**Background**

School teams build competition robots on a bought drive base. They need a low four-wheel mecanum chassis, sold as a kit: a base that drives forwards and sideways and turns on the spot without steering. The team adds its own mechanisms, battery and controller. Matches last a few minutes and practice lasts for hours, indoors, on hard floors and foam tiles, with some dust.

**Goals**

- Carry 14 kg on the deck, the team's battery and controller included.
- Drive forwards at 1.4 m/s or more with that load, and pull away at 2 m/s².
- Leave a bay at the front, open to the floor and at least 230 mm wide and 160 mm deep, for a device that picks up game pieces.
- Clear the floor by at least 20 mm, with the deck no higher than 80 mm.
- Report each wheel's turning to the controller.
- Go together with hexagon keys and a spanner. A worn roller must be replaceable by the team.

**Constraints**

- The competition's starting box is 457 mm long and 457 mm wide. The chassis must fit inside it, wheels included.
- Mass of the kit: 5.5 kg at most.
- Supply: the team's 12 V battery behind a 20 A fuse, with four reversing drivers that can limit current. Leads need at least 300 mm of free length to reach the controller.
- The deck and sides must take the team's existing building parts. These use M4 screws on an 8 mm grid and 14 mm round openings every 24 mm. Rotating parts bolt on with four M4 screws on a 16 mm square.
- Volume: 3,000 a year.
- Cost matters: this is a middle-priced product for school budgets.

## Design

**What the corners must bear**

The kit weighs 5.05 kg, so the laden robot is 19 kg, or 186 N: 47 N a wheel with the load over the middle. Crossing a tile's edge it can stand on two wheels, so I size each corner for 93 N.

Pulling away at 2 m/s² takes 19 × 2 = 38 N, plus 9 N of rolling drag (5 % assumed). That is 12 N a wheel.

**1. Wheel size: floor below, deck above**

The frame members are 48 mm square, two pitches of the building system, with the axles at mid-height. A 75 mm wheel would leave 13.5 mm under the frame, and a 120 mm wheel would lift the deck to 84 mm. A 96 mm wheel gives 24 mm of clearance and a deck at 72 mm.

**2. Motors along the rails, to keep the bay open**

The simplest drive puts each gearmotor in line with its wheel. The motor is 112 mm long, so from the rail's outer wall it would reach 66.5 mm past the inner one. Two of them leave 131 mm of bay, against the 230 mm asked.

I lay the motors lengthwise inside the rails, tail to tail, and turn the drive through a pair of 1:1 miter gears. The bay is then 256 mm wide between screw heads and 188 mm deep. The price is eight gears and their thrust bearings.

The rails are 432 mm long and the axles sit 48 mm from their ends, so the wheels finish flush with the rails. This leaves 45 mm between the two encoder plugs for the leads to turn. One pitch less would leave 21 mm.

**3. An open frame that twists a little**

Two U-channels and two crossbars, all open downward, make the frame. Closed tube would be stiffer in twist, but motors and gears could not be lifted in, nor their set screws reached. One crossbar lies at mid-length and one in line with the rear axles. A third at the front would close the bay.

The front rail ends are therefore cantilevers. The open section has J = 139 × 2.5³ / 3 = 724 mm⁴. A wheel's 47 N at 51.5 mm twists 152 mm of rail by 2,420 × 152 / (26,000 × 724) = 0.020 rad, about 1.1°, twice that at 93 N, and more with the holes. This lean of the front wheels stays open: it must be worked out with the holes before release, and may call for a thicker wall.

Eight identical quad blocks join the frame and carry the motors.

**4. Torque and speed at each wheel**

- Needed: 12 N × 48 mm = 0.58 N m.
- Given: 2.38 N m at the gearmotor's stall and 2.3 N m at the wheel. About 0.6 N m is my estimate of what the motor bears for long.
- Speed: 312 rpm unloaded. Drag of 0.11 N m a wheel brings it to 297 rpm, or 1.5 m/s.
- Current: about 2.5 A a motor when pulling away, 10 A in all. Four stalled motors would draw 37 A, so drivers and controller must hold the sum to 20 A.

The gears have module 1.25 and 30 teeth. They measure 39.3 mm across, in a channel 43 mm wide inside. Stall puts 2.38 / 0.01645 = 145 N on the teeth and 37 N of thrust along each shaft. A thrust bearing behind each gear takes that.

When the robot runs on blocks, open gears could crush a pupil's finger. A moulded cover in each rail end therefore closes the way in from below and from the end. Its 2 mm floor lies inside the rail's mouth, 1.9 mm under the teeth and 0.5 mm above the rail's lower edge, so it takes nothing from the floor clearance. Fourteen snap-in plugs close the 14 mm holes beside the gears. At the rear the end crossbar covers the gears' half of the inboard ones, and the motor's block stands behind the rest. The next holes toward the rail's end lie across the cover's end wall, which leaves a gap of 4 mm beside the gears, too narrow for a finger.

**5. The wheel shaft and its two walls**

The shaft is a 7 mm hexagon with corners rounded to 8 mm, in stainless 303, the same section as the motor's output. It runs in flanged bearings in the rail's own 14 mm holes, 46 mm apart.

A 45° roller turns 48 N of drive at stall into 48 N sideways as well, and its contact wanders 13 mm to each side of the wheel's middle. Bending at the outer bearing is then 93 × 41.5 + 48 × 48 = 6.2 N m, or 6.5 N m with the drive force. Over 36 mm³ that is about 180 MPa, below the 350 MPa or so at which cold-drawn 303 yields. But the shaft turns under this load, and its fatigue at the dog's seat and the hub's clamp has still to be worked out.

Inward thrust goes through a clip to the inner wall. Outward thrust goes through a dog-point screw, the gear and its thrust bearing to the outer wall. The dog sits in a seat in the shaft, so the shaft stays in even when the screw has lost its grip. The wheel's hub holds on the shaft by its clamp alone.

**6. Ten rollers that hand over without a bump**

Ten rollers sit 36° apart with their middles 40 mm from the axis. At handover the contact lies 19.7 mm from a roller's middle, so each roller is 40 mm long. Its barrel falls from 16 mm to 11.4 mm across.

Two pressed plates hold the rollers by tabs at their ends, clamped on a moulded core. One plate serves both sides of a wheel when turned over, but the two diagonal pairs of wheels need mirrored plates.

Each roller is a rubber tyre bonded to a nylon sleeve, with two 683 ball bearings on a 3 mm axle. E-clips hold the axle, so a team can change a roller.

**7. Leads that reach the deck**

Each motor's leads pass through a grommet in the rail's middle hole and lie coiled in the middle crossbar. On each side one tie takes every pull. Cutting the second frees about 400 mm.

**Making 3,000 a year**

- Rails and crossbars: one 6063-T6 extrusion, about 4.2 km a year, sawn, drilled, milled at the slots and reamed at the bearing holes.
- Quad blocks: sawn from a U-shaped 6061-T6 profile and milled.
- Pattern spacers and clamping hubs: turned from 6061-T6.
- Miter gears: 42CrMo4, moulded from powder and sintered, since cutting 24,000 bevel gears takes long. Drafted walls let them leave the mould.
- Wheel shafts: drawn hexagon bar, turned only at corners, groove and ends.
- Wheel plates: S355 strip, 1.6 mm, stamped and painted.
- Cores, sleeves and gear covers: injection moulded in PA6-GF30, the covers' screw holes tapped. Tyres: natural rubber moulded round the sleeves.
- Roller axles: 304 wire, cut and pointed in a header, grooved and ground.
- Bought: gearmotors with encoders, bearings, shims, clips, screws, grommets, hole plugs, ties and plugs.

**Putting it together**

1. Build the wheels on the bench: plates on the core, then rollers, washers, axles and clips.
2. Screw blocks into the crossbar ends. Screw motors to their blocks, then into the rails, while everything lies apart and a straight key reaches each screw.
3. Fit the rear inboard bearings, which centre the end crossbar, and join rails to crossbars. The key passes through holes in the outer wall. Then snap in the grommets and the hole plugs.
4. From below, thread thrust bearing, two shims and gear on each motor. Each shim is worth 0.26 mm of the 0.35 mm backlash.
5. Fit the remaining bearings and the wheel gears. Pass the shafts, then fit clips, dog screws and hubs. Use thread locker. Push a gear cover up into each rail end and drive its two screws from between the rails, without locker.
6. Bolt on the wheels with four screws each. Plug and tie the leads.

To change a roller, take the wheel off, push off one clip and draw the axle.

**Check against the brief**

- 14 kg payload: to be tested. The shaft stays below yield by calculation, but its fatigue is open, and the frame's twist with its holes, the roller bearings and the wheel plates need a loaded test. I estimate 330 MPa at an arm's root when a laden wheel slips, against a yield of 355 MPa. A hard drop with full load will bend the arms. The plates need thicker strip or a stronger steel, and a sum for fatigue, before release.
- 1.4 m/s: not shown. At a full 12 V it is about 1.5 m/s, but only on the assumed drag, which must be measured. Below about 11.3 V it falls short, and the gearbox would need a lower ratio.
- 2 m/s²: met, 0.58 N m of 2.3 N m.
- Sideways and turning on the spot: met, by four wheels driven singly, with 45° rollers mirrored between the diagonals.
- Bay: met, 256 × 188 mm against 230 × 160 mm.
- Clearance and deck: met, 24 mm (at least 20) and 72 mm, or 73 mm over the hole plugs (at most 80).
- Starting box: met, 452 × 432 mm in 457 × 457 mm.
- Mass: met, 5.05 kg of 5.5 kg, with spare screws and grommets.
- 12 V and 20 A: met only with the drivers' current limits set and the controller holding their sum to 20 A.
- Leads: met, about 400 mm for the 300 mm asked. Wheel signal: met by an encoder on each motor; the kit holds a cable for each, four in all, with plugs at both ends.
- Building parts: met on all three faces, though the pattern's 4 mm slots pass an M4 screw with almost no clearance, so their width may only err upward. Where a part lies over a hole plug, the plug comes out and the part must close the hole.
- Hand tools: missed in part. The E-clips also need pliers, the ties a cutter, the gap at each hub a 0.1 mm feeler, and each roller's washers a slave pin that holds them until the axle is in. Question to the buyer, to be answered before release: may the kit bring these four tools along, or must the clips, ties, hubs and washers change? Roller change: met.
- Hard floors and foam tiles: to be tested under load. The plates' tabs run only 0.9 mm inside the wheel's rolling circle, and the rubber's squash and the axles' play take part of that, as does the front wheels' lean: 16 × 0.020 = 0.3 mm or more. If the tabs touch, their tips must be cut back.
- Dust: to be tested. The gears are covered from below, but the rails' slots and small holes stay open, and so do the 4 mm gaps at the covers' end walls.
- Hours of practice: not shown. The motors' heat and the wear of gears and rollers need an endurance run.
- Cost: not costed; it has to be worked out for 3,000 a year before release.

There is no brake. The drivers slow the robot by shorting the motors, and it can roll on a slope.

design.py (build123d, millimetres) builds the pieces and their assembly, and ends with product, the parts list, where each made piece names the folder of its shop programs. Its other words: bodies: what moves as one, the first standing still; joins: how the copies of a body hold; joints: a tree, each at 0 in the pose drawn; flexible: thin and springy; couples: gears, screws, belts and cables; rolls: how it runs on the floor; cables: drawn only; order: each copy with the way it comes from, and how far; show: about six seconds of the product at work; along: threaded on before the wire is fixed; in_place: wound, tied or threaded where it sits; carries: the load of its use; yearly: how many are made in a year; spec: the ratings, loads, sizes and flows of such a product; drives: what moves each axis; tools: tool points with their payload. Part 1 of 2:

FILE: design.py
"""Strafer mecanum chassis: two rails, two crossbars, and at each corner a gearmotor, a pair of miter gears and a mecanum wheel."""

from math import acos, atan2, cos, degrees, hypot, pi, radians, sin, sqrt, tan
from typing import NamedTuple

from build123d import *


CHANNEL = 48
WALL = 2.5
RAIL_L = 432
CROSSBAR_L = 264
PITCH = 24
GRID = 8
LARGE_HOLE = 14  # H7, seat of a flanged bearing
SMALL_HOLE = 4.1  # passes M4
SLOT_W = 4
PATTERN_R = GRID * sqrt(2)  # the square of 16 on which motors, hubs and wheels are bolted
LEAD_IN = 0.4

# ---- Layout
WHEEL_D = 96
AXLE_Z = WHEEL_D / 2
RAIL_X = (CROSSBAR_L + CHANNEL) / 2
AXLE_Y = RAIL_L / 2 - 2 * PITCH
CROSSBAR_Y = (0, AXLE_Y)
TRACK = 415
INSIDE = CHANNEL / 2 - WALL
SHAFT_PHASE = 45  # shaft, hub and core against the wheel's plates
WHEEL_AT = TRACK / 2 - RAIL_X  # places along a wheel's or a motor's axis count from where the two meet

# ---- Fasteners
M4, M4_PITCH, M4_DRILL, M4_CLEAR = 4, 0.7, 3.3, 4.3
M4_HEAD, M4_HEAD_H, M4_KEY, M4_COUNTERBORE = 7, 4, 3, 7.5
SET_SCREW, M5_PITCH, SET_SCREW_L, SET_SCREW_KEY = 5, 0.8, 5, 2.5
DOG_SCREW_L, DOG_D, DOG_L = 6, 3.5, 1.25  # ISO 4028, one in each wheel's gear
WASHER_D, WASHER_T = 8, 0.5  # ISO 7092
SHIM_D, SHIM_T = 11, 0.5
MESH_SHIMS = 2

# ---- Quad block
BLOCK = 2 * INSIDE - 0.2  # slides between the walls of an extrusion that is 0.15 narrow
BLOCK_T = 4
BLOCK_H = 12
BLOCK_RELIEF = 1.5  # the plate's edge steps back between the posts
POST_IN = 12.5
POST_R = 2
RELIEF_R = 3.5
BLOCK_COUNTERBORE = 2  # sinks the motor screws below the thrust bearing
MOTOR_BLOCK_AT = PITCH

# ---- Shafts: 8 mm REX, a hexagon of 7 with its corners rounded to 8
SHAFT_D = 8
HEX = 7  # drawn to h9
HEX_BORE, HUB_BORE = HEX + 0.1, HEX + 0.04  # moulded in the gears, broached in the hubs
HEX_MOUTH = 4.3  # radius of a bore's lead-in
SHAFT_L = 80
SHAFT_TAP, SHAFT_DRILL = 8, 11
SHAFT_CHAMFER = 0.8
SHAFT_GROOVE, SHAFT_CLIP_D, SHAFT_CLIP_T = 6, 12, 0.7  # DIN 6799 - 6
GROOVE_PLAY = 0.05
DOG_SEAT_D, DOG_SEAT_DEPTH = 4.2, 1  # the clip stops the shaft going in, the dog in this seat stops it coming out; its play lets the gear be set

# ---- Bearings
BEARING_W, FLANGE_D, FLANGE_T = 5, 15, 1
INNER_RING_D, OUTER_RING_BORE, BEARING_BALL = 9.8, 12.4, 2
THRUST_D, THRUST_H, THRUST_RACE, THRUST_BALL, THRUST_BALLS = 16, 5, 1.5, 2.4, 9
THRUST_EDGE = 0.3
FLANGE_AT = INSIDE - FLANGE_T
SHAFT_AT = -FLANGE_AT - BEARING_W

# ---- Miter gears
MODULE, TEETH, PRESSURE_ANGLE = 1.25, 30, 20
FACE_WIDTH = 6.5
BACKLASH = 0.35  # of the pair; bores, pilots and block take up to 0.24 of it, and one shim is worth 0.26
CONE = MODULE * TEETH / sqrt(2)  # from the apex to the heel
GEAR_SEAT = FLANGE_AT - THRUST_H  # floor of the recess for the thrust bearing
GEAR_RECESS_D, GEAR_CUP_D = 16.6, 20  # the cup holds all three parts of the thrust bearing while the gear is fitted
GEAR_DISH, GEAR_DISH_D = 18.5, 26
GEAR_BACK, GEAR_BACK_D = 20.3, 30
GEAR_NOSE, GEAR_NOSE_D = 7.2, 13.4
GEAR_HUB_D = HEX_BORE + 2 * SET_SCREW  # one diameter of thread for the set screws
GEAR_WEB, GEAR_WEB_D = 13.6, 22
SET_SCREW_AT, SET_SCREW_ANGLES = 11, (90, 210)  # each on a flat
OUTPUT_PHASE = 2.5 * 360 / TEETH - SHAFT_PHASE  # puts a tooth of the motor's gear into a gap of the wheel's

# ---- Pattern spacer; its recess centres the gearmotor, and its spigot centres it in the block and seats the thrust bearing
SPACER_D, SPACER_T = 32, 2.5
SPACER_BORE, SPACER_LEAD_IN = 9, 0.3
MOTOR_PILOT = 1.2  # the gearbox's front bearing, 14 across, stands so far out of its face
SPACER_RECESS = MOTOR_PILOT + 0.2  # 14 H7
SPIGOT_D = LARGE_HOLE - 0.05
THRUST_SEAT = GEAR_SEAT + MESH_SHIMS * SHIM_T + THRUST_H
SPIGOT_L = MOTOR_BLOCK_AT + BLOCK_T - THRUST_SEAT
MOTOR_AT = MOTOR_BLOCK_AT + BLOCK_T + SPACER_T

# ---- Gear cover and hole plugs, which keep fingers out of the gears
COVER_T, COVER_END, COVER_TAIL = 2, 21, 30  # from the axle, the end wall stands just past the wheel's gear, and the floor reaches under the motor's block
COVER_SCREW_AT, COVER_BOSS_L = 5 * GRID, 7
HOLE_PLUG_D, HOLE_PLUG_HEAD, HOLE_PLUG_LIP_D, HOLE_PLUG_LIP = 17, 1, 14.8, 0.8  # the low lip clears gears and block

# ---- Clamping hub
HUB_D = 32
HUB_COLLAR, HUB_NECK, HUB_FLANGE, HUB_PILOT = 9, 3, 10, 3
HUB_NECK_D = 12  # the two jaws flex here
HUB_SLIT, PINCH_X, PINCH_SEAT = 1, 8, 5
HUB_FACE = HUB_COLLAR + HUB_NECK + HUB_FLANGE
HUB_PLAY = 0.1  # set with a feeler; clip and gear locate the shaft
HUB_AT = FLANGE_AT + BEARING_W + SHIM_T + HUB_PLAY

# ---- Rollers
ROLLERS = 10
ROLLER_R = 40  # from the wheel's axis
ROLLER_SLANT = 45
ROLLER_L, ROLLER_END_D = 40, 11.4
ROLLER_D = WHEEL_D - 2 * ROLLER_R
SLEEVE_D, SLEEVE_BORE, SLEEVE_DRAFT = 9.4, 5, 0.6  # the bore widens from its middle
KEYS, KEY_PITCH, KEY_W, KEY_DEPTH, KEY_FLANK = 6, 5, 2.6, 0.7, 0.2  # ring grooves that pass the drive from tyre to sleeve, 0.6 MPa at stall
ROLLER_BEARING_D, ROLLER_BEARING_W = 7, 3  # ball bearing 683
ROLLER_INNER_D, ROLLER_OUTER_BORE, ROLLER_BALL = 4.3, 5.7, 1.2
ROLLER_SEAT_D = ROLLER_BEARING_D + 0.1  # the wall stays clear of the bearing, which shoulder and tab shut in
CRUSH_RIBS, CRUSH_RIB_W, CRUSH_BORE = 6, 0.4, ROLLER_BEARING_D - 0.1  # they centre and grip it, and give by the scatter of moulding
AXLE_D, AXLE_L, AXLE_CHAMFER = 3, 49, 0.3
AXLE_FIT = AXLE_D - 0.02
AXLE_GROOVE, AXLE_CLIP_D, AXLE_CLIP_T = 2.3, 6, 0.6  # DIN 6799 - 2.3
AXLE_GROOVE_W = 0.8
AXLE_WASHER_D, AXLE_WASHER_T = 5, 0.5
END_PLAY = 0.3  # on both sides of each formed tab

# ---- Wheel core
CORE_W = 9
CORE_RIM_IN, CORE_RIM_OUT, CORE_BOSS_D = 20.5, 23.5, 8.4
CORE_WEB_D = 31
CORE_FACE = 0.5  # under the washers
CORE_SEAT = HUB_AT + HUB_FACE - WHEEL_AT  # against the hub; a wheel that is fitted inside out still clears the rail's screws by 1.9
CORE_BORE = LARGE_HOLE + 0.1
SPOKE_W, SPOKE_RIB, CORE_FILLET = 7.2, 1.6, 1  # a rib along each edge of a spoke rises to the rim
PEG_D, PEG_H, PEG_BORE, PEG_ANGLES = 4.3, 1.2, 2.5, (90, 270)  # two on each face centre and clock a plate, and fit none of its other holes
DRAFT = 1
BOLT_R = 2 * PATTERN_R

# ---- Wheel plates
PLATE_T, BEND_R = 1.6, 1.6
PLATE_OPENING, LOBE_D, LOBE_FILLET = 40, 8, 1.2
PEG_HOLE = PEG_D + 0.2
PLATE_FACE = CORE_W / 2 + PLATE_T
ARM_ROOT, ARM_W, ARM_RISE = 27.4, 15.2, 60
ARM_HEEL = 1.2  # straight part of the arm's slanted edge
NOTCH_BACK = 0.2  # the relief's centre lies this far inside the bend
TAB_FROM, TAB_TO, TAB_R = -0.8, 9.7, 4.2  # along the second bend, from the axle
TAB_HOLE = AXLE_D + 0.15
TAB_OUT = ROLLER_L / 2 + AXLE_WASHER_T + END_PLAY + PLATE_T
AXLE_CLIP_AT = TAB_OUT + END_PLAY
AXLE_GROOVE_END = AXLE_CLIP_AT + AXLE_CLIP_T

# ---- Gearmotor, bought whole; lengths run back from its face
GEARBOX_D, FRONT_L, RING_L, ADAPTOR_L = 32, 13, 23.5, 6
MOTOR_TAP = 8
OUTPUT_L = 24
CAN_D, CAN_L, CAN_WALL = 36, 57, 1.2
FLUX_D, FLUX_L, FLUX_FROM = 37.5, 35, 5
VENT_L, VENT_W, VENT_R = 6, 13, 1.5  # two, beside the commutator
CAP_L, CAP_WALL = 12.5, 1.2
CAN_AT = FRONT_L + RING_L + ADAPTOR_L
CAP_AT = CAN_AT + CAN_L
RING_TEETH, SUN_TEETH, PLANET_MODULE = 46, (17, 11), 0.5  # first stage, second stage
STAGE_RATIOS = [1 + RING_TEETH / sun for sun in SUN_TEETH]
PLANETS, PLANET_W, PLANET_PIN, CARRIER_T = 3, 7, 3, 3.5
PLANET_AT = (FRONT_L + 16, FRONT_L + 4.5)
TOOTH_GAP = 0.1
OUTPUT_BEARING_W = 4
ROTOR_SHAFT, ARMATURE_D, ARMATURE_L, ARMATURE_SLOTS, COMMUTATOR_D = 3.2, 23, 30, 5, 8
ARMATURE_AT = CAN_AT + 8
BRUSH_AT = CAP_AT - 8
BOARD_AT, BOARD_D, BOARD_T = CAP_AT + 1.5, 33, 1.6
ENCODER_MAGNET_D, ENCODER_MAGNET_T = 10, 3
SOCKET_X, SOCKET, SOCKET_WALL = -11.5, (5.8, 12.4, 10.4), 0.8  # JST XH, four ways
SOCKET_ROOM = [side - 2 * SOCKET_WALL for side in SOCKET[:2]]
PLUG_GRIP = 0.06
SOCKET_FLOOR, ENCODER_PLUG_L = BOARD_AT + BOARD_T + 4.4, 8
LEAD_PAD_X, LEAD_PAD_Y = -6.5, 4.5

# ---- Leads
LEAD_D, ENCODER_CABLE_D = 2.4, 2.8
GROMMET_BORE, GROMMET_D, GROMMET_LIP = 10.5, 17, 1.5
COIL_IN, COIL_OUT, COIL_R, COIL_TOP, COIL_PITCH, COIL_TURNS = 42, 84, 15, 58, 9.5, 2  # the spare length, laid in even turns
BUNDLE_HALF = 1.6
BUNDLE_W = 2 * BUNDLE_HALF + ENCODER_CABLE_D
COIL_Y = INSIDE - BUNDLE_W / 2 - COIL_R  # against the crossbar's rear wall
TIE_X, TIE_W, TIE_T, TIE_HEAD = 3 * PITCH + GRID / 2, 2.5, 1, (4.7, 5, 3.6)  # through two of that wall's small holes
GRIP_X, GRIP_Z = TIE_X + PITCH, AXLE_Z + 1.5 * GRID  # a second tie, ahead of the coil, is the strain relief
BULLET_D, BULLET_L, BULLET_X = 5.5, 20, 60
PLUG_X, PLUG_Y = 22, 10
POWER_PLUG, POWER_PLUG_PITCH = (7.9, 6.5, 13.2), 3.96  # JST VH, two ways
SIGNAL_PLUG = (4.5, 9.8, 7)  # JST PH, four ways

UP = (Align.CENTER, Align.CENTER, Align.MIN)
DOWN = (Align.CENTER, Align.CENTER, Align.MAX)
FLIP = Rot(X=180)
BOTH_ENDS = (Location(), FLIP)


# ======== Sketches and features that several pieces share

def hexagon(flats):
    """A hexagon with its corners on the x axis."""
    with BuildSketch() as sketch:
        RegularPolygon(flats / 2, 6, major_radius=False)
    return sketch.sketch


def rex_section():
    with BuildSketch() as sketch:
        add(hexagon(HEX))
        Circle(SHAFT_D / 2, mode=Mode.INTERSECT)
    return sketch.sketch


def turned(*corners):
    """The solid of revolution about z through corners (radius, z)."""
    with BuildPart() as body:
        with BuildSketch(Plane.XZ):
            Polygon(*corners, align=None)
        revolve(axis=Axis.Z)
    return body.part


def ring(outside, bore, start, end):
    return turned((bore / 2, start), (outside / 2, start), (outside / 2, end), (bore / 2, end))


def hex_bore(flats, start, end):
    """The room of a hexagon bore for a REX shaft, with a lead-in at both mouths."""
    with BuildPart() as room:
        with BuildSketch(Plane.XY.offset(start)):
            add(hexagon(flats))
        extrude(amount=end - start)
        add(turned((0, start), (HEX_MOUTH, start), (0, start + HEX_MOUTH)))
        add(turned((0, end), (0, end - HEX_MOUTH), (HEX_MOUTH, end)))
    return room.part


# ======== Frame

def face_pattern(length):
    """The openings of one channel face, as (along, across): large holes, small holes, and slots from end to end."""
    bays = [PITCH * (k + 0.5) - length / 2 for k in range(length // PITCH)]
    large = [(bay + PITCH / 2, 0) for bay in bays[:-1]]
    small = [(bay + end * GRID / 2, side * 2 * GRID) for bay in bays for end in (-1, 1) for side in (-1, 1)]
    reach = PITCH / 2 / sqrt(2)  # the holes round a large one are drawn out to a circle of 24
    slots = [((bay - PITCH / 2 + PATTERN_R, 0), (bay + PITCH / 2 - PATTERN_R, 0)) for bay in bays]
    slots += [((at, side * PATTERN_R), (at, side * 2 * GRID)) for at, _ in large for side in (-1, 1)]
    slots += [((bay + end * (PITCH / 2 - GRID), side * GRID), (bay + end * (PITCH / 2 - reach), side * reach))
              for bay in bays for end in (-1, 1) for side in (-1, 1)]
    return large, small, slots


def channel(length):
    """A U-channel along x, open toward -z, about the middle of its section."""
    large, small, slots = face_pattern(length)
    with BuildSketch() as openings:
        with Locations(large):
            Circle(LARGE_HOLE / 2)
        with Locations(small):
            Circle(SMALL_HOLE / 2)
        add([SlotCenterPoint((Vector(a) + Vector(b)) / 2, b, SLOT_W, mode=Mode.PRIVATE) for a, b in slots])
    with BuildPart() as part:
        with BuildSketch(Plane.YZ):
            Rectangle(CHANNEL, CHANNEL)
            with Locations((0, -WALL)):
                Rectangle(2 * INSIDE, CHANNEL, mode=Mode.SUBTRACT)
        extrude(amount=length / 2, both=True)
        extrude(openings.sketch, amount=CHANNEL, mode=Mode.SUBTRACT)
        extrude(Plane.XZ.offset(-CHANNEL) * openings.sketch, amount=2 * CHANNEL, mode=Mode.SUBTRACT)
    return part.part


def make_side_rail():
    return channel(RAIL_L)


def make_crossbar():
    return channel(CROSSBAR_L)


def make_quad_block():
    """Its flat face lies on z = 0, and four posts stand behind it."""
    post = BLOCK / 2 - POST_IN
    with BuildPart() as block:
        with BuildSketch():
            Rectangle(BLOCK, BLOCK)
            with PolarLocations(BLOCK / 2 - BLOCK_RELIEF + 2 * RELIEF_R, 4):
                RectangleRounded(4 * RELIEF_R, 2 * POST_IN, RELIEF_R, mode=Mode.SUBTRACT)
        extrude(amount=BLOCK_T)
        with BuildSketch(Plane.XY.offset(BLOCK_T)) as posts:
            with GridLocations(BLOCK - post, BLOCK - post, 2, 2):
                Rectangle(post, post)
            fillet(posts.vertices().sort_by_distance((0, 0, 0))[:4], POST_R)
        extrude(amount=BLOCK_H - BLOCK_T)
        add(turned((0, 0), (LARGE_HOLE / 2 + LEAD_IN / 2, 0), (LARGE_HOLE / 2, LEAD_IN / 2), (LARGE_HOLE / 2, BLOCK_T - LEAD_IN),
                   (LARGE_HOLE / 2 + LEAD_IN, BLOCK_T), (0, BLOCK_T)), mode=Mode.SUBTRACT)
        with PolarLocations(PATTERN_R, 4, 45):
            Cylinder(M4_CLEAR / 2, BLOCK_T, align=UP, mode=Mode.SUBTRACT)
            Cylinder(M4_COUNTERBORE / 2, BLOCK_COUNTERBORE, align=UP, mode=Mode.SUBTRACT)
        with PolarLocations(PATTERN_R, 4):
            Cylinder(M4 / 2, BLOCK_T, align=UP, mode=Mode.SUBTRACT)
        with GridLocations(4 * GRID, 4 * GRID, 2, 2):
            Cylinder(M4 / 2, BLOCK_H, align=UP, mode=Mode.SUBTRACT)
        with BuildSketch(Plane.XZ, Plane.YZ):
            with Locations((-2 * GRID, GRID), (2 * GRID, GRID)):
                Circle(M4 / 2)
        extrude(amount=BLOCK, both=True, mode=Mode.SUBTRACT)
    return block.part


# ======== Drive

def make_pattern_spacer():
    """The flange lies on z = 0 toward the motor, and the spigot points to -z."""
    bore, spigot, recess, floor = SPACER_BORE / 2, SPIGOT_D / 2, LARGE_HOLE / 2, SPACER_T - SPACER_RECESS
    with BuildPart() as spacer:
        add(turned((bore, -SPIGOT_L), (spigot - LEAD_IN, -SPIGOT_L), (spigot, LEAD_IN - SPIGOT_L), (spigot, 0), (SPACER_D / 2, 0),
                   (SPACER_D / 2, SPACER_T), (recess + SPACER_LEAD_IN, SPACER_T), (recess, SPACER_T - SPACER_LEAD_IN), (recess, floor), (bore, floor)))
        with PolarLocations(PATTERN_R, 8):
            Hole(M4_CLEAR / 2)
    return spacer.part


def on_pitch_cone(distance, height):
    """(radius, z) of a point so far from the apex; height is above the pitch cone, as measured at the heel."""
    up = height * distance / CONE
    return (distance + up) / sqrt(2), (distance - up) / sqrt(2)


def tooth_gap():
    """One gap between straight bevel teeth: the involute of the back cone, lofted toward the apex."""
    base = CONE * cos(radians(PRESSURE_ANGLE))

    def involute(radius):
        return tan(acos(base / radius)) - acos(base / radius)

    def flank(height):
        angle = (pi * MODULE + BACKLASH) / 4 / CONE + involute(CONE + height) - involute(CONE)
        return Vector((CONE + height) * sin(angle), (CONE + height) * cos(angle) - CONE)

    right = [flank(height * MODULE) for height in (-1.25, 0, 1.2)]
    left = [Vector(-p.X, p.Y) for p in right]
    with BuildPart() as gap:
        for distance in (CONE - FACE_WIDTH - 1, CONE + 0.5):
            size = distance / CONE
            with BuildSketch(Plane(Vector(1, 0, 1) * distance / sqrt(2), x_dir=(0, -1, 0), z_dir=(1, 0, 1))):
                with BuildLine():
                    ThreePointArc(*(p * size for p in right))
                    Line(right[-1] * size, left[-1] * size)
                    ThreePointArc(*(p * size for p in left))
                    Line(left[0] * size, right[0] * size)
                make_face()
        loft(ruled=True)
    return gap.part


def gear_blank():
    """The gear as moulded, before its set-screw holes. Its apex is the origin, and its back faces +z."""
    toe = CONE - FACE_WIDTH
    floor = on_pitch_cone(toe, -1.6 * MODULE)
    shoulder = GEAR_NOSE + (GEAR_HUB_D - GEAR_NOSE_D) / 2  # the two gears' noses pass each other at 45 degrees
    hub_draft, cup_draft = (depth * tan(radians(DRAFT)) for depth in (GEAR_WEB - shoulder, GEAR_BACK - GEAR_SEAT))
    with BuildPart() as gear:
        add(turned((0, GEAR_NOSE), (GEAR_NOSE_D / 2, GEAR_NOSE), (GEAR_HUB_D / 2, shoulder), (GEAR_HUB_D / 2 + hub_draft, GEAR_WEB), (GEAR_WEB_D / 2, GEAR_WEB),
                   (GEAR_WEB_D / 2 + floor[1] - GEAR_WEB, floor[1]), floor, on_pitch_cone(toe, MODULE), on_pitch_cone(CONE, MODULE),
                   (CONE * sqrt(2) - GEAR_BACK, GEAR_BACK), (GEAR_BACK_D / 2, GEAR_BACK), (GEAR_DISH_D / 2, GEAR_DISH),
                   (GEAR_CUP_D / 2 + cup_draft, GEAR_DISH), (GEAR_CUP_D / 2, GEAR_BACK), (GEAR_RECESS_D / 2 + cup_draft, GEAR_BACK), (GEAR_RECESS_D / 2, GEAR_SEAT),
                   (0, GEAR_SEAT)))
        gap = tooth_gap()
        with PolarLocations(0, TEETH, 180 / TEETH):
            add(gap, mode=Mode.SUBTRACT)
        add(hex_bore(HEX_BORE, GEAR_NOSE, GEAR_SEAT), mode=Mode.SUBTRACT)
    return gear.part


def set_screw_plane(angle):
    return Plane((0, 0, SET_SCREW_AT), x_dir=(0, 0, 1), z_dir=Vector(1, 0, 0).rotate(Axis.Z, angle))


def make_miter_gear():
    with BuildPart() as gear:
        add(gear_blank())
        with Locations(*(set_screw_plane(angle) for angle in SET_SCREW_ANGLES)):
            Cylinder(SET_SCREW / 2, GEAR_HUB_D / 2 + 1, align=UP, mode=Mode.SUBTRACT)
    return gear.part


def make_wheel_shaft():
    """From its inboard end at z = 0."""
    point = M4_DRILL / 2 / tan(radians(59))
    tapped = turned((0, 0), (M4 / 2 + 0.2, 0), (M4 / 2, 0.2), (M4 / 2, SHAFT_TAP), (M4_DRILL / 2, SHAFT_TAP), (M4_DRILL / 2, SHAFT_DRILL),
                    (0, SHAFT_DRILL + point))
    end, past = SHAFT_D / 2 - SHAFT_CHAMFER, 2 * SHAFT_CHAMFER
    with BuildPart() as shaft:
        extrude(rex_section(), amount=SHAFT_L)
        add(turned((0, 0), (end, 0), (end + past, past), (end + past, SHAFT_L - past), (end, SHAFT_L), (0, SHAFT_L)), mode=Mode.INTERSECT)
        add(ring(2 * SHAFT_D, SHAFT_GROOVE, BEARING_W, BEARING_W + SHAFT_CLIP_T + GROOVE_PLAY), mode=Mode.SUBTRACT)
        with Locations(Location(), Location((0, 0, SHAFT_L), (180, 0, 0))):
            add(tapped, mode=Mode.SUBTRACT)
        with Locations((0, 0, -SHAFT_AT)), Locations(set_screw_plane(SET_SCREW_ANGLES[0]).offset(HEX / 2 - DOG_SEAT_DEPTH)):
            Cylinder(DOG_SEAT_D / 2, HEX, align=UP, mode=Mode.SUBTRACT)
    return shaft.part


def pinch_plane(side):
    """Under the head of a pinch screw; the two enter from opposite sides, which keeps the hub in balance."""
    return Plane((side * PINCH_X, side * PINCH_SEAT, HUB_COLLAR / 2), x_dir=(1, 0, 0), z_dir=(0, side, 0))


def make_clamping_hub():
    """A slit collar from z = 0, a neck, a tapped flange, and the pilot that centres the wheel."""
    outside, neck, pilot, end = HUB_D / 2, HUB_COLLAR + HUB_NECK, SPIGOT_D / 2, HUB_FACE + HUB_PILOT
    with BuildPart() as hub:
        add(turned((0, 0), (outside - LEAD_IN, 0), (outside, LEAD_IN), (outside, HUB_COLLAR), (HUB_NECK_D / 2, HUB_COLLAR), (HUB_NECK_D / 2, neck),
                   (outside, neck), (outside, HUB_FACE - LEAD_IN), (outside - LEAD_IN, HUB_FACE), (pilot, HUB_FACE), (pilot, end - LEAD_IN),
                   (pilot - LEAD_IN, end), (0, end)))
        add(hex_bore(HUB_BORE, 0, end), mode=Mode.SUBTRACT)
        Box(2 * HUB_D, HUB_SLIT, neck, align=UP, mode=Mode.SUBTRACT)
        with Locations((0, 0, neck)), PolarLocations(PATTERN_R, 4, 45):
            Cylinder(M4 / 2, HUB_FLANGE, align=UP, mode=Mode.SUBTRACT)
        with Locations(pinch_plane(1), pinch_plane(-1)):
            Cylinder(M4_COUNTERBORE / 2, HUB_D, align=UP, mode=Mode.SUBTRACT)
            Cylinder(M4_CLEAR / 2, PINCH_SEAT, align=DOWN, mode=Mode.SUBTRACT)
            Cylinder(M4 / 2, HUB_D, align=DOWN, mode=Mode.SUBTRACT)
    return hub.part


def make_gear_cover():
    """Placed like the motor: x points up and z to the motor's tail. It has bosses on both sides, so that one cover serves all corners."""
    low, end, screws = -INSIDE - COVER_T, -COVER_END - COVER_T, [(side * 2 * GRID, -COVER_SCREW_AT) for side in (-1, 1)]
    with BuildPart() as cover:
        with BuildSketch(Plane.XZ):
            Polygon((low, COVER_TAIL), (-INSIDE, COVER_TAIL), (-INSIDE, CORE_FILLET - COVER_END), (CORE_FILLET - INSIDE, -COVER_END),
                    (BLOCK / 2, -COVER_END), (BLOCK / 2, end), (low, end), align=None)
        extrude(amount=BLOCK / 2, both=True)
        with BuildSketch(Plane.XZ):
            with Locations(*screws):
                Circle(CORE_BOSS_D / 2)
                Rectangle(COVER_T, COVER_SCREW_AT - COVER_END - COVER_T / 2, align=(Align.CENTER, Align.MIN))
        extrude(amount=BLOCK / 2, both=True)
        with Locations((0, 0, end)):
            Box(CHANNEL, BLOCK - 2 * COVER_BOSS_L, CHANNEL, align=DOWN, mode=Mode.SUBTRACT)
        with BuildSketch(Plane.XZ):
            with Locations(*screws):
                Circle(M4 / 2)
        extrude(amount=BLOCK, both=True, mode=Mode.SUBTRACT)
    return cover.part


# ======== Wheel: z points outboard from its middle, x through the middle of an arm or through a core bolt

def roller_plane(k, hand):
    """z runs along roller k toward its outboard end, and x points away from the wheel's axis. hand: 1 right, -1 left."""
    radial = Vector(1, 0, 0).rotate(Axis.Z, (k - 0.5) * 360 / ROLLERS)
    along = Vector(0, 0, 1).rotate(Axis((0, 0, 0), radial), -hand * ROLLER_SLANT)
    return Plane(radial * ROLLER_R, x_dir=radial, z_dir=along)


class Arm(NamedTuple):
    """The outer faces of a right-hand plate's first arm."""
    slope: Plane  # from the end of the first bend, x up the slope
    knee: Plane  # from the start of the second bend, x across it, y = 0 abreast of the axle
    tab: Plane  # from the end of the second bend
    turn: float  # angle of the second bend
    axle: float  # x of the axle in tab


def arm_layout():
    roller, rise, outer = roller_plane(0, 1), radians(ARM_RISE), BEND_R + PLATE_T
    slope = Plane((ARM_ROOT + BEND_R * sin(rise), 0, PLATE_FACE + BEND_R * (1 - cos(rise))), x_dir=(cos(rise), 0, sin(rise)), z_dir=(-sin(rise), 0, cos(rise)))
    axle = roller.origin + roller.z_dir * TAB_OUT
    turn = acos(slope.z_dir.dot(roller.z_dir))
    across = (roller.z_dir - slope.z_dir * cos(turn)).normalized()
    down = across * cos(turn) - slope.z_dir * sin(turn)
    reach = (slope.origin - axle).dot(slope.z_dir) / sin(turn)
    corner, setback = axle - down * reach, outer * tan(turn / 2)
    return Arm(slope, Plane(corner - across * setback, x_dir=across, z_dir=slope.z_dir), Plane(corner + down * setback, x_dir=down, z_dir=roller.z_dir),
               degrees(turn), reach - setback)


def slope_corners(arm):
    knee = [arm.slope.to_local_coords(arm.knee.from_local_coords((0, y))) for y in (TAB_FROM, TAB_TO)]
    return [(0, -ARM_W / 2), (ARM_HEEL, -ARM_W / 2), *((p.X, p.Y) for p in knee), (0, ARM_W / 2)]


def tab_corners(arm):
    """From the second bend to the round tip, the tip itself, and back to the bend."""
    def tangent(y, side):
        angle = atan2(y, -arm.axle) - side * acos(TAB_R / hypot(arm.axle, y))
        return arm.axle + TAB_R * cos(angle), TAB_R * sin(angle)
    return [(0, TAB_FROM), tangent(TAB_FROM, -1), (arm.axle + TAB_R, 0), tangent(TAB_TO, 1), (0, TAB_TO)]


def notch():
    """Centre and radius of the relief between the first arm and the second."""
    half = pi / ROLLERS
    x = ARM_ROOT - NOTCH_BACK
    return Vector(x, x * tan(half)), x * tan(half) - ARM_W / 2


def plate_opening():
    with BuildSketch() as opening:
        Circle(PLATE_OPENING / 2)
        with PolarLocations(BOLT_R, 8):
            Circle(LOBE_D / 2, mode=Mode.SUBTRACT)
        fillet([v for v in opening.vertices() if abs(hypot(v.X, v.Y) - PLATE_OPENING / 2) < 0.01], LOBE_FILLET)
    return opening.sketch


def plate_arm():
    arm = arm_layout()
    start, leaves, tip, returns, end = tab_corners(arm)
    with BuildPart() as part:
        with BuildSketch(Plane.YZ.offset(ARM_ROOT)):
            with Locations((0, PLATE_FACE - PLATE_T / 2)):
                Rectangle(ARM_W, PLATE_T)
        revolve(axis=Axis((ARM_ROOT, 0, PLATE_FACE + BEND_R), (0, -1, 0)), revolution_arc=ARM_RISE)
        with BuildSketch(arm.slope):
            Polygon(*slope_corners(arm), align=None)
        extrude(amount=-PLATE_T)
        with BuildSketch(Plane(arm.knee.origin, x_dir=arm.knee.y_dir, z_dir=arm.knee.x_dir)):
            with Locations(((TAB_FROM + TAB_TO) / 2, -PLATE_T / 2)):
                Rectangle(TAB_TO - TAB_FROM, PLATE_T)
        revolve(axis=Axis(arm.knee.origin - arm.knee.z_dir * (BEND_R + PLATE_T), arm.knee.y_dir), revolution_arc=arm.turn)
        with BuildSketch(arm.tab):
            with BuildLine():
                Polyline(returns, end, start, leaves)
                ThreePointArc(leaves, tip, returns)
            make_face()
            with Locations((arm.axle, 0)):
                Circle(TAB_HOLE / 2, mode=Mode.SUBTRACT)
        extrude(amount=PLATE_T, dir=-arm.tab.z_dir)
    return part.part


def make_right_wheel_plate():
    centre, radius = notch()
    arm = plate_arm()
    with BuildPart() as plate:
        with BuildSketch(Plane.XY.offset(CORE_W / 2)):
            RegularPolygon(ARM_ROOT, ROLLERS, major_radius=False, rotation=180 / ROLLERS)
            with PolarLocations(centre.length, ROLLERS, 180 / ROLLERS):
                Circle(radius, mode=Mode.SUBTRACT)
                Polygon((0, 0), *(Vector(x, y).rotate(Axis.Z, side * 180 / ROLLERS) for side, x, y in
                                  ((-1, 0, -radius), (-1, PLATE_T, -radius), (1, PLATE_T, radius), (1, 0, radius))), align=None, mode=Mode.SUBTRACT)
            add(plate_opening(), mode=Mode.SUBTRACT)
            with PolarLocations(BOLT_R, 8):
                Circle(SMALL_HOLE / 2, mode=Mode.SUBTRACT)
            with PolarLocations(BOLT_R, len(PEG_ANGLES), PEG_ANGLES[0]):
                Circle(PEG_HOLE / 2, mode=Mode.SUBTRACT)
        extrude(amount=PLATE_T)
        with PolarLocations(0, ROLLERS):
            add(arm)
    return plate.part


def make_left_wheel_plate():
    with BuildPart() as plate:
        add(make_right_wheel_plate())
        mirror(about=Plane.XZ, mode=Mode.REPLACE)
    return plate.part


def drafted(radius, low, high):
    """The outer side of a round wall of the core, from low to high; a negative radius gives an inner side. The mould parts on the hub's seat."""
    return [(abs(radius - abs(z - CORE_SEAT) * tan(radians(DRAFT))), z) for z in sorted({low, CORE_SEAT, high})]


def core_window():
    """Between the first spoke and the second."""
    with BuildSketch() as window:
        Circle(CORE_RIM_IN)
        Circle(CORE_WEB_D / 2, mode=Mode.SUBTRACT)
        with Locations(Vector(SPOKE_W / 2 / tan(pi / 8), SPOKE_W / 2)):
            Polygon((0, 0), (CORE_RIM_IN, 0), (CORE_RIM_IN, CORE_RIM_IN), align=None, mode=Mode.INTERSECT)
        fillet(window.vertices(), CORE_FILLET)
    return window.sketch


def make_wheel_core():
    side, pegs, bore = CORE_W / 2, [angle - SHAFT_PHASE for angle in PEG_ANGLES], CORE_BORE / 2
    tip, peg = side + PEG_H, PEG_D / 2
    with BuildPart() as core:
        add(turned((bore + LEAD_IN, CORE_SEAT), (CORE_RIM_IN + LEAD_IN, CORE_SEAT), (CORE_RIM_IN + 2 * LEAD_IN, -side), *drafted(CORE_RIM_OUT, -side, side),
                   (PLATE_OPENING / 2, side), (CORE_WEB_D / 2 + LEAD_IN, CORE_FACE), (bore, CORE_FACE), (bore, CORE_SEAT + LEAD_IN)))
        with BuildSketch(Plane.XY.offset(CORE_FACE)):
            with PolarLocations(CORE_WEB_D / 2, 8):
                Rectangle(CORE_RIM_IN - CORE_WEB_D / 2, SPOKE_W - 2 * SPOKE_RIB, align=(Align.MIN, Align.CENTER))
        extrude(amount=CORE_W, taper=-DRAFT, mode=Mode.SUBTRACT)
        with PolarLocations(BOLT_R, 8):
            add(turned((0, -side), *drafted(CORE_BOSS_D / 2, -side, side), (0, side)))
        fillet([edge for edge in core.edges(Select.NEW) if edge.geom_type != GeomType.CIRCLE and hypot((edge @ 0.5).X, (edge @ 0.5).Y) > CORE_RIM_OUT - 0.5], CORE_FILLET)
        with BuildSketch(Plane.XY.offset(CORE_SEAT)):
            with PolarLocations(0, 8):
                add(core_window())
        extrude(amount=CORE_W, taper=-DRAFT, mode=Mode.SUBTRACT)
        for angle in range(0, 360, 45):
            with PolarLocations(BOLT_R, 1, angle):
                if angle in pegs:
                    add(turned((0, -tip), (peg - LEAD_IN, -tip), (peg, LEAD_IN - tip), (peg, tip - LEAD_IN), (peg - LEAD_IN, tip), (0, tip)))
                add(turned((0, -tip), *drafted(-(PEG_BORE if angle in pegs else M4_CLEAR) / 2, -tip, tip), (0, tip)), mode=Mode.SUBTRACT)
        with PolarLocations(PATTERN_R, 8):
            Hole(M4_CLEAR / 2)
    return core.part


def sleeve_outside():
    """(radius, z) from end to end, with the grooves that the rubber fills."""
    crest, root, half = SLEEVE_D / 2, SLEEVE_D / 2 - KEY_DEPTH, KEY_W / 2
    groove = [(crest, -half), (root, KEY_FLANK - half), (root, half - KEY_FLANK), (crest, half)]
    return [(crest, -ROLLER_L / 2), *((r, z + (k - (KEYS - 1) / 2) * KEY_PITCH) for k in range(KEYS) for r, z in groove), (crest, ROLLER_L / 2)]


def sleeve_bore(seat_d):
    """(radius, z) from the middle to the mouth of a bearing's seat."""
    end, shoulder = ROLLER_L / 2, ROLLER_L / 2 - ROLLER_BEARING_W
    return [(SLEEVE_BORE / 2, 0), (SLEEVE_BORE / 2 + shoulder * tan(radians(SLEEVE_DRAFT)), shoulder), (seat_d / 2, shoulder), (seat_d / 2, end)]


def make_roller_sleeve():
    end, seat, rib = ROLLER_L / 2, ROLLER_SEAT_D / 2, CRUSH_BORE / 2
    inside = sleeve_bore(ROLLER_SEAT_D)
    with BuildPart() as sleeve:
        with BuildSketch(Plane.XZ):
            Polygon(*sleeve_outside(), *inside[::-1], *((r, -z) for r, z in inside[1:]), align=None)
        revolve(axis=Axis.Z)
        with BuildSketch(*(Plane(side).offset(end) for side in BOTH_ENDS)):
            with PolarLocations(seat, CRUSH_RIBS):
                Rectangle(CRUSH_RIB_W, CRUSH_RIB_W)
            Circle(rib, mode=Mode.SUBTRACT)
        extrude(amount=-ROLLER_BEARING_W)
        with Locations(*BOTH_ENDS), Locations((0, 0, end)):
            add(turned((0, 0), (seat + LEAD_IN / 2, 0), (rib - LEAD_IN / 4, -2 * LEAD_IN), (0, -2 * LEAD_IN)), mode=Mode.SUBTRACT)
    return sleeve.part


def make_roller_tyre():
    """Its barrel fills the wheel's circle, so that the wheel runs round from roller to roller."""
    low, high = (ROLLER_END_D / 2, -ROLLER_L / 2), (ROLLER_END_D / 2, ROLLER_L / 2)
    with BuildPart() as tyre:
        with BuildSketch(Plane.XZ):
            with BuildLine():
                Polyline(low, *sleeve_outside(), high)
                ThreePointArc(high, (ROLLER_D / 2, 0), low)
            make_face()
        revolve(axis=Axis.Z)
    return tyre.part


def make_roller_axle():
    radius, groove, start = AXLE_FIT / 2, AXLE_GROOVE / 2, AXLE_GROOVE_END - AXLE_GROOVE_W
    half = [(radius, start), (groove, start), (groove, AXLE_GROOVE_END), (radius, AXLE_GROOVE_END), (radius, AXLE_L / 2 - AXLE_CHAMFER),
            (radius - AXLE_CHAMFER, AXLE_L / 2), (0, AXLE_L / 2)]
    with BuildPart() as axle:
        with BuildSketch(Plane.XZ):
            Polygon(*((r, -z) for r, z in half[::-1]), *half, align=None)
        revolve(axis=Axis.Z)
    return axle.part


# ======== Standard parts

def make_socket_screw(length):
    with BuildPart() as screw:
        add(turned((0, -length), (M4 / 2 - 0.45, -length), (M4 / 2, 0.48 - length), (M4 / 2, 0), (M4_HEAD / 2, 0), (M4_HEAD / 2, M4_HEAD_H - 0.4),
                   (M4_HEAD / 2 - 0.35, M4_HEAD_H), (0, M4_HEAD_H)))
        extrude(Pos(Z=M4_HEAD_H) * hexagon(M4_KEY), amount=-2.2, mode=Mode.SUBTRACT)
    return screw.part


def make_set_screw():
    with BuildPart() as screw:
        add(turned((0, -SET_SCREW_L), (SET_SCREW / 2 - 0.6, -SET_SCREW_L), (SET_SCREW / 2, 0.6 - SET_SCREW_L), (SET_SCREW / 2, -0.4),
                   (SET_SCREW / 2 - 0.4, 0), (0, 0)))
        extrude(hexagon(SET_SCREW_KEY), amount=-1.6, mode=Mode.SUBTRACT)
    return screw.part


def make_dog_screw():
    shoulder = DOG_L - DOG_SCREW_L
    with BuildPart() as screw:
        add(turned((0, -DOG_SCREW_L), (DOG_D / 2, -DOG_SCREW_L), (DOG_D / 2, shoulder), (SET_SCREW / 2 - 0.4, shoulder), (SET_SCREW / 2, shoulder + 0.4),
                   (SET_SCREW / 2, -0.4), (SET_SCREW / 2 - 0.4, 0), (0, 0)))
        extrude(hexagon(SET_SCREW_KEY), amount=-2, mode=Mode.SUBTRACT)
    return screw.part


def make_locknut():
    with BuildPart() as nut:
        extrude(hexagon(M4_HEAD), amount=3.2)
        add(turned((0, 0), (3.5, 0), (4.1, 0.45), (4.1, 2.75), (3.5, 3.2), (0, 3.2)), mode=Mode.INTERSECT)
        add(turned((0, 3.2), (3.3, 3.2), (3.3, 4.5), (2.8, 5), (0, 5)))
        Hole(M4 / 2)
    return nut.part


def make_washer():
    return ring(WASHER_D, M4_CLEAR, 0, WASHER_T)


def make_shim():
    return ring(SHIM_D, SHAFT_D + 0.1, 0, SHIM_T)


def make_axle_washer():
    return ring(AXLE_WASHER_D, AXLE_D + 0.1, 0, AXLE_WASHER_T)


def make_e_clip(groove, outside, thickness):
    """DIN 6799, open toward +x."""
    with BuildPart() as clip:
        with BuildSketch():
            Circle(outside / 2)
            Circle(groove / 2, mode=Mode.SUBTRACT)
            Polygon((0, -0.42 * groove), (outside / 2, -0.55 * groove), (outside / 2, 0.55 * groove), (0, 0.42 * groove), align=None, mode=Mode.SUBTRACT)
        extrude(amount=thickness)
    return clip.part


def outer_ring(outside, bore, inner, width, ball, balls):
    """An outer ring from z = 0 with its two shields, and the balls that run in the inner ring's groove."""
    shield, edge = inner / 2 + 0.1, 0.06 * width
    with BuildPart() as part:
        add(turned((bore / 2, 0), (outside / 2 - edge, 0), (outside / 2, edge), (outside / 2, width - edge), (outside / 2 - edge, width), (bore / 2, width),
                   (bore / 2, width - edge), (shield, width - edge), (shield, width - 2 * edge), (bore / 2, width - 2 * edge),
                   (bore / 2, 2 * edge), (shield, 2 * edge), (shield, edge), (bore / 2, edge)))
        with Locations((0, 0, width / 2)), PolarLocations((bore + inner) / 4, balls):
            Sphere(ball / 2)
    return part.part


def inner_ring(section, bore, inner, width, ball):
    with BuildPart() as part:
        extrude(section, amount=width)
        with Locations((0, 0, width / 2)):
            Torus((bore + inner) / 4, ball / 2 + 0.01, mode=Mode.SUBTRACT)
    return part.part


def make_flanged_bearing_outer_ring():
    """The flange's outer face lies on z = 0."""
    with BuildPart() as outer:
        add(outer_ring(LARGE_HOLE, OUTER_RING_BORE, INNER_RING_D, BEARING_W, BEARING_BALL, 11))
        add(ring(FLANGE_D, OUTER_RING_BORE, 0, FLANGE_T))
    return outer.part


def make_flanged_bearing_inner_ring():
    with BuildSketch() as section:
        Circle(INNER_RING_D / 2)
    with BuildPart() as inner:
        add(inner_ring(section.sketch, OUTER_RING_BORE, INNER_RING_D, BEARING_W, BEARING_BALL))
        add(hex_bore(HUB_BORE, 0, BEARING_W), mode=Mode.SUBTRACT)
    return inner.part


def make_roller_bearing_outer_ring():
    return outer_ring(ROLLER_BEARING_D, ROLLER_OUTER_BORE, ROLLER_INNER_D, ROLLER_BEARING_W, ROLLER_BALL, 7)


def make_roller_bearing_inner_ring():
    with BuildSketch() as section:
        Circle(ROLLER_INNER_D / 2)
        Circle(AXLE_D / 2, mode=Mode.SUBTRACT)
    return inner_ring(section.sketch, ROLLER_OUTER_BORE, ROLLER_INNER_D, ROLLER_BEARING_W, ROLLER_BALL)


def thrust_race(bore, outside):
    """One washer of the thrust bearing, with its back on z = 0."""
    with BuildPart() as race:
        add(turned((bore / 2 + THRUST_EDGE, 0), (outside / 2 - THRUST_EDGE, 0), (outside / 2, THRUST_EDGE), (outside / 2, THRUST_RACE), (bore / 2, THRUST_RACE),
                   (bore / 2, THRUST_EDGE)))
        with Locations((0, 0, THRUST_H / 2)):
            Torus((SHAFT_D + THRUST_D) / 4, THRUST_BALL / 2 + 0.02, mode=Mode.SUBTRACT)
    return race.part


def make_thrust_shaft_washer():
    return thrust_race(SHAFT_D + 0.04, THRUST_D - 0.2)


def make_thrust_housing_washer():
    """At a wheel it bears on the flanged bearing's outer ring; the inner ring, free along the shaft, only brushes it."""
    return thrust_race(SHAFT_D + 0.2, THRUST_D)


def make_thrust_balls():
    with BuildPart() as cage:
        add(ring(THRUST_D - 0.6, SHAFT_D + 0.6, -0.4, 0.4))
        with PolarLocations((SHAFT_D + THRUST_D) / 4, THRUST_BALLS):
            Sphere(THRUST_BALL / 2)
    return cage.part


def make_grommet():
    """Lines the rail's wall and the block's plate together, from z = 0."""
    grip, bore, lip = WALL + BLOCK_T, GROMMET_BORE / 2, GROMMET_D / 2
    return turned((bore, 0), (bore + 1, -GROMMET_LIP), (lip - 1, -GROMMET_LIP), (lip, 0), (LARGE_HOLE / 2, 0), (LARGE_HOLE / 2, grip), (lip, grip),
                  (lip - 1, grip + GROMMET_LIP), (bore + 1, grip + GROMMET_LIP), (bore, grip))


def make_hole_plug():
    """Its head lies on the outside of a rail's wall, at z = 0."""
    head, lip, tip = HOLE_PLUG_D / 2, HOLE_PLUG_LIP_D / 2, -WALL - HOLE_PLUG_LIP
    return turned((0, tip), (lip - HOLE_PLUG_LIP, tip), (lip, -WALL), (LARGE_HOLE / 2, -WALL), (LARGE_HOLE / 2, 0), (head, 0),
                  (head, HOLE_PLUG_HEAD / 2), (head - HOLE_PLUG_HEAD / 2, HOLE_PLUG_HEAD), (0, HOLE_PLUG_HEAD))


def tie_loop(height):
    """Drawn tight round the leads and the wall on their +y side, whose inside lies on y = 0."""
    inner = (BUNDLE_W + WALL, height)
    with BuildPart() as tie:
        with BuildSketch(Plane.YZ):
            with Locations(((WALL - BUNDLE_W) / 2, 0)):
                RectangleRounded(inner[0] + 2 * TIE_T, inner[1] + 2 * TIE_T, TIE_T)
                Rectangle(*inner, mode=Mode.SUBTRACT)
        extrude(amount=TIE_W / 2, both=True)
        with Locations((0, -BUNDLE_W / 2, -inner[1] / 2)):
            Box(*TIE_HEAD, align=DOWN)
    return tie.part


def make_cable_tie():
    return tie_loop(4 * GRID - SMALL_HOLE + TIE_T)


def make_lead_tie():
    return tie_loop(GRID)


def plug(size, key):
    """A housing from z = 0, where its wires enter, with a rib that lets it into its socket one way only."""
    with BuildPart() as housing:
        Box(*size, align=UP)
        with Locations((size[0] / 2, 0, 0)):
            Box(2 * key, size[1] / 3, size[2], align=UP)
    return housing.part


def make_power_plug():
    return plug(POWER_PLUG, 1.2)


def make_signal_plug():
    return plug(SIGNAL_PLUG, 0.5)


def make_encoder_plug():
    return plug((SOCKET_ROOM[0], SOCKET_ROOM[1] + PLUG_GRIP, ENCODER_PLUG_L), 0.5)


def make_bullet_joint():
    """A 3.5 mm bullet and its socket, mated, in their sleeves."""
    radius = BULLET_D / 2
    return turned((0, 0), (radius - 1, 0), (radius, 4), (radius, 11), (radius - 0.5, 11), (radius - 0.5, BULLET_L - 4), (radius - 1, BULLET_L), (0, BULLET_L))


# ======== Gearmotor: its face lies on z = 0, its tail points to +z, and -x is the open side of the rail

def sun_radius(stage):
    return PLANET_MODULE * SUN_TEETH[stage] / 2


def planet_orbit(stage):
    return PLANET_MODULE * (RING_TEETH + SUN_TEETH[stage]) / 4


def make_gearbox_front():
    with BuildPart() as front:
        Cylinder(GEARBOX_D / 2, FRONT_L, align=UP)
        Hole(LARGE_HOLE / 2)
        with PolarLocations(PATTERN_R, 4, 45):
            Cylinder(M4 / 2, MOTOR_TAP, align=UP, mode=Mode.SUBTRACT)
        with Locations((0, 0, 2)), PolarLocations(GEARBOX_D / 2, 4):
            Box(7, 5, 6, align=UP, mode=Mode.SUBTRACT)  # windows over the tie screws
    return front.part


def make_gearbox_bearing():
    return ring(LARGE_HOLE, SHAFT_D + 0.06, 0, OUTPUT_BEARING_W)


def make_ring_gear():
    return ring(GEARBOX_D, PLANET_MODULE * RING_TEETH, FRONT_L, FRONT_L + RING_L)


def make_motor_adaptor():
    start = FRONT_L + RING_L
    return turned((5, start), (GEARBOX_D / 2, start), (GEARBOX_D / 2, start + 2), (CAN_D / 2, start + 3), (CAN_D / 2, CAN_AT - 0.5), (CAN_D / 2 - 0.5, CAN_AT), (5, CAN_AT))


def make_planet(stage):
    return ring(2 * (planet_orbit(stage) - sun_radius(stage) - TOOTH_GAP), PLANET_PIN, 0, PLANET_W)


def carrier(stage):
    """A disc in front of its planets, with their pins."""
    face = PLANET_AT[stage]
    with BuildPart() as disc:
        with Locations((0, 0, face)):
            Cylinder(PLANET_MODULE * RING_TEETH / 2 - 1, CARRIER_T, align=DOWN)
            with PolarLocations(planet_orbit(stage), PLANETS):
                Cylinder(PLANET_PIN / 2, PLANET_W, align=UP)
    return disc.part

def make_first_carrier():
    with BuildPart() as part:
        add(carrier(0))
        with Locations((0, 0, PLANET_AT[1] + 0.3)):
            Cylinder(sun_radius(1), PLANET_AT[0] - PLANET_AT[1] - 1, align=UP)  # sun of the second stage
    return part.part


def make_output_shaft():
    with BuildPart() as shaft:
        extrude(rex_section(), amount=-OUTPUT_L)
        add(turned((0, -OUTPUT_L), (SHAFT_D / 2 - SHAFT_CHAMFER, -OUTPUT_L), (SHAFT_D, SHAFT_D / 2 + SHAFT_CHAMFER - OUTPUT_L), (SHAFT_D, 0), (0, 0)), mode=Mode.INTERSECT)
        with Locations((0, 0, -MOTOR_PILOT)):
            Cylinder(SHAFT_D / 2, MOTOR_PILOT + PLANET_AT[1] - 1, align=UP)
        add(carrier(1))
    return shaft.part


def make_motor_can():
    bush, outside = ROTOR_SHAFT / 2 + 0.03, CAN_D / 2
    with BuildPart() as can:
        add(turned((bush, CAN_AT), (outside - 1, CAN_AT), (outside, CAN_AT + 1), (outside, CAP_AT), (outside - CAN_WALL, CAP_AT),
                   (outside - CAN_WALL, CAN_AT + CAN_WALL), (4, CAN_AT + CAN_WALL), (4, CAN_AT + 3.5), (bush, CAN_AT + 3.5)))
        with BuildSketch(Plane.YZ):
            with Locations((0, BRUSH_AT - 1)):
                RectangleRounded(VENT_W, VENT_L, VENT_R)
        extrude(amount=CAN_D, both=True, mode=Mode.SUBTRACT)
    return can.part


def make_flux_ring():
    return ring(FLUX_D, CAN_D, CAN_AT + FLUX_FROM, CAN_AT + FLUX_FROM + FLUX_L)


def make_field_magnet():
    with BuildPart() as magnet:
        with BuildSketch(Plane.XZ):
            with Locations((ARMATURE_D / 2 + 0.4, ARMATURE_AT - 1)):
                Rectangle((CAN_D - ARMATURE_D) / 2 - CAN_WALL - 0.4, ARMATURE_L + 2, align=Align.MIN)
        revolve(axis=Axis.Z, revolution_arc=135)
    return magnet.part


def make_armature():
    """Shaft, first sun, slotted stack, end windings and commutator."""
    with BuildPart() as rotor:
        with BuildSketch(Plane.XY.offset(ARMATURE_AT)):
            Circle(ARMATURE_D / 2)
            with PolarLocations(ARMATURE_D / 2, ARMATURE_SLOTS):
                Rectangle(4, 2, mode=Mode.SUBTRACT)
        extrude(amount=ARMATURE_L)
        stack_end, shaft, sun_end = ARMATURE_AT + ARMATURE_L, ROTOR_SHAFT / 2, PLANET_AT[0] + PLANET_W + 1
        add(turned((0, PLANET_AT[0] + 0.3), (sun_radius(0), PLANET_AT[0] + 0.3), (sun_radius(0), sun_end), (shaft, sun_end), (shaft, ARMATURE_AT - 4),
                   (6, ARMATURE_AT - 4), (9, ARMATURE_AT - 1), (9, stack_end + 2), (6, stack_end + 5), (COMMUTATOR_D / 2, stack_end + 5),
                   (COMMUTATOR_D / 2, BRUSH_AT + 4), (shaft, BRUSH_AT + 4), (shaft, CAP_AT + 9), (0, CAP_AT + 9)))
    return rotor.part


def make_brush_plate():
    """The motor's end plate, with two brushes and the two terminals that carry the encoder board."""
    with BuildPart() as plate:
        add(ring(CAN_D - 2 * CAN_WALL, ROTOR_SHAFT + 0.06, CAP_AT - 3, CAP_AT))
        with Locations((0, 0, BRUSH_AT - 2)), PolarLocations(COMMUTATOR_D / 2 + 0.03, 2, 90):
            Box(10, 4, 4, align=(Align.MIN, Align.CENTER, Align.MIN))
        with Locations((0, 0, BRUSH_AT)), PolarLocations(13, 2, 90):
            Box(0.6, 3, BOARD_AT + BOARD_T + 1.5 - BRUSH_AT, align=UP)
    return plate.part


def make_encoder_board():
    """With two Hall sensors a quarter turn apart and the keyed socket."""
    with BuildPart() as board:
        with BuildSketch(Plane.XY.offset(BOARD_AT)):
            Circle(BOARD_D / 2)
            Circle(ROTOR_SHAFT, mode=Mode.SUBTRACT)
            with PolarLocations(13, 2, 90):
                Rectangle(0.6, 3, mode=Mode.SUBTRACT)
        extrude(amount=BOARD_T)
        with Locations((0, 0, BOARD_AT + BOARD_T)):
            with PolarLocations(ENCODER_MAGNET_D / 2 + 2.5, 2, -45, 180):
                Box(1.5, 4, 4.5, align=UP)
            with Locations((SOCKET_X, 0)):
                Box(*SOCKET, align=UP)
        with Locations((SOCKET_X, 0, SOCKET_FLOOR)):
            add(plug((*SOCKET_ROOM, ENCODER_PLUG_L), 0.5), mode=Mode.SUBTRACT)
    return board.part


def make_encoder_magnet():
    return ring(ENCODER_MAGNET_D, ROTOR_SHAFT, BOARD_AT + BOARD_T + 1.5, BOARD_AT + BOARD_T + 1.5 + ENCODER_MAGNET_T)


def make_encoder_cap():
    outside, end = CAN_D / 2, CAP_AT + CAP_L
    with BuildPart() as cap:
        add(turned((outside - CAP_WALL, CAP_AT), (outside, CAP_AT), (outside, end - 0.6), (outside - 0.6, end), (0, end), (0, end - CAP_WALL), (outside - CAP_WALL, end - CAP_WALL)))
        with BuildSketch(Plane.XY.offset(end)):
            with Locations((SOCKET_X, 0)):
                Rectangle(SOCKET[0] + 0.2, SOCKET[1] + 0.2)
            with Locations((LEAD_PAD_X, LEAD_PAD_Y), (LEAD_PAD_X, -LEAD_PAD_Y)):
                Circle(LEAD_D / 2 + 0.3)
        extrude(amount=-CAP_WALL, mode=Mode.SUBTRACT)
    return cap.part


# ======== Places

class Corner(NamedTuple):
    name: str
    x: int
    y: int

    @property
    def hand(self):
        """The top rollers point at the middle of the chassis."""
        return -self.x * self.y

    @property
    def apex(self):
        return Vector(self.x * RAIL_X, self.y * AXLE_Y, AXLE_Z)

    @property
    def outboard(self):
        return Vector(self.x, 0, 0)

    @property
    def tailward(self):
        return Vector(0, -self.y, 0)

    @property
    def rim(self):
        return self.on_shaft(WHEEL_AT, 0)

    def on_shaft(self, at, turn=SHAFT_PHASE):
        return Location(Plane(self.apex + self.outboard * at, x_dir=(0, 0, 1), z_dir=self.outboard)) * Rot(Z=turn)

    def on_motor(self, at, turn=0):
        return Location(Plane(self.apex + self.tailward * at, x_dir=(0, 0, 1), z_dir=self.tailward)) * Rot(Z=turn)

    def roller(self, k):
        return self.rim * Location(roller_plane(k, self.hand))


def square(side):
    return [Pos(a * side / 2, b * side / 2) for a in (-1, 1) for b in (-1, 1)]


def wall_screws(block):
    """Through both walls of a channel into the posts of a block."""
    return [block * Pos(up * 2 * GRID, side * CHANNEL / 2, GRID) * Rot(X=-90 * side) for side in (-1, 1) for up in (-1, 1)]


def hole_plugs(c):
    """In the open large holes beside a corner's gears; at the rear the end crossbar covers the inboard one."""
    up, beside = Vector(0, 0, 1), c.apex + c.tailward * PITCH
    holes = [(c.apex, up), (beside, up), (beside, c.outboard)]
    if c.y * AXLE_Y not in CROSSBAR_Y:
        holes.append((beside, -c.outboard))
    return [Location(Plane(at + out * (CHANNEL / 2), x_dir=(0, 1, 0), z_dir=out)) for at, out in holes]


def way(place, direction=(0, 0, 1)):
    """A direction of a place, in the product's frame."""
    return Plane(place).from_local_coords(direction) - place.position


CORNERS = [Corner("front right", -1, -1), Corner("front left", 1, -1), Corner("rear right", -1, 1), Corner("rear left", 1, 1)]
CROSSBAR_BLOCKS = [Location(Plane((side * CROSSBAR_L / 2, y, AXLE_Z), x_dir=(0, 0, 1), z_dir=(-side, 0, 0))) for y in CROSSBAR_Y for side in (-1, 1)]
MOTOR_BLOCKS = [c.on_motor(MOTOR_BLOCK_AT) for c in CORNERS]
MOTORS = [c.on_motor(MOTOR_AT) for c in CORNERS]
WHEELS = [c.on_shaft(WHEEL_AT) for c in CORNERS]
ROLLER_PLACES = [c.roller(k) for c in CORNERS for k in range(ROLLERS)]
ROLLER_ENDS = [place * end for place in ROLLER_PLACES for end in BOTH_ENDS]
GEARS = [place for c in CORNERS for place in (c.on_shaft(0), c.on_motor(0, OUTPUT_PHASE))]
THRUSTS = [place for c in CORNERS for place in (c.on_shaft(GEAR_SEAT), c.on_motor(THRUST_SEAT - THRUST_H))]
FLANGED = [c.on_shaft(0) * end * Pos(Z=FLANGE_AT) for c in CORNERS for end in BOTH_ENDS]
PILOT_BEARINGS = [2 * k + 1 for k, c in enumerate(CORNERS) if c.y * AXLE_Y in CROSSBAR_Y]
SHIMS = [place for c in CORNERS for place in (c.on_shaft(HUB_AT - SHIM_T), *(c.on_motor(GEAR_SEAT + k * SHIM_T) for k in range(MESH_SHIMS)))]
DOG_SCREWS = [gear * Location(set_screw_plane(SET_SCREW_ANGLES[0]).offset(HEX / 2 - DOG_SEAT_DEPTH + DOG_SCREW_L)) for gear in GEARS[::2]]
SET_SCREWS = [gear * Location(set_screw_plane(angle).offset(HEX / 2 + SET_SCREW_L))  # at each corner, one in the wheel's gear and two in the motor's
              for n, gear in enumerate(GEARS) for angle in (SET_SCREW_ANGLES if n % 2 else SET_SCREW_ANGLES[1:])]
PINCH_SCREWS = [c.on_shaft(HUB_AT) * Location(pinch_plane(side)) for c in CORNERS for side in (-1, 1)]
WALL_SCREWS = [place for block in CROSSBAR_BLOCKS + MOTOR_BLOCKS for place in wall_screws(block)]
CORE_BOLTS = [wheel * Rot(Z=90 * k) * Pos(BOLT_R, 0) for wheel in WHEELS for k in range(4)]
HUB_SCREWS = [wheel * spot * Pos(Z=CORE_FACE) for wheel in WHEELS for spot in square(2 * GRID)]
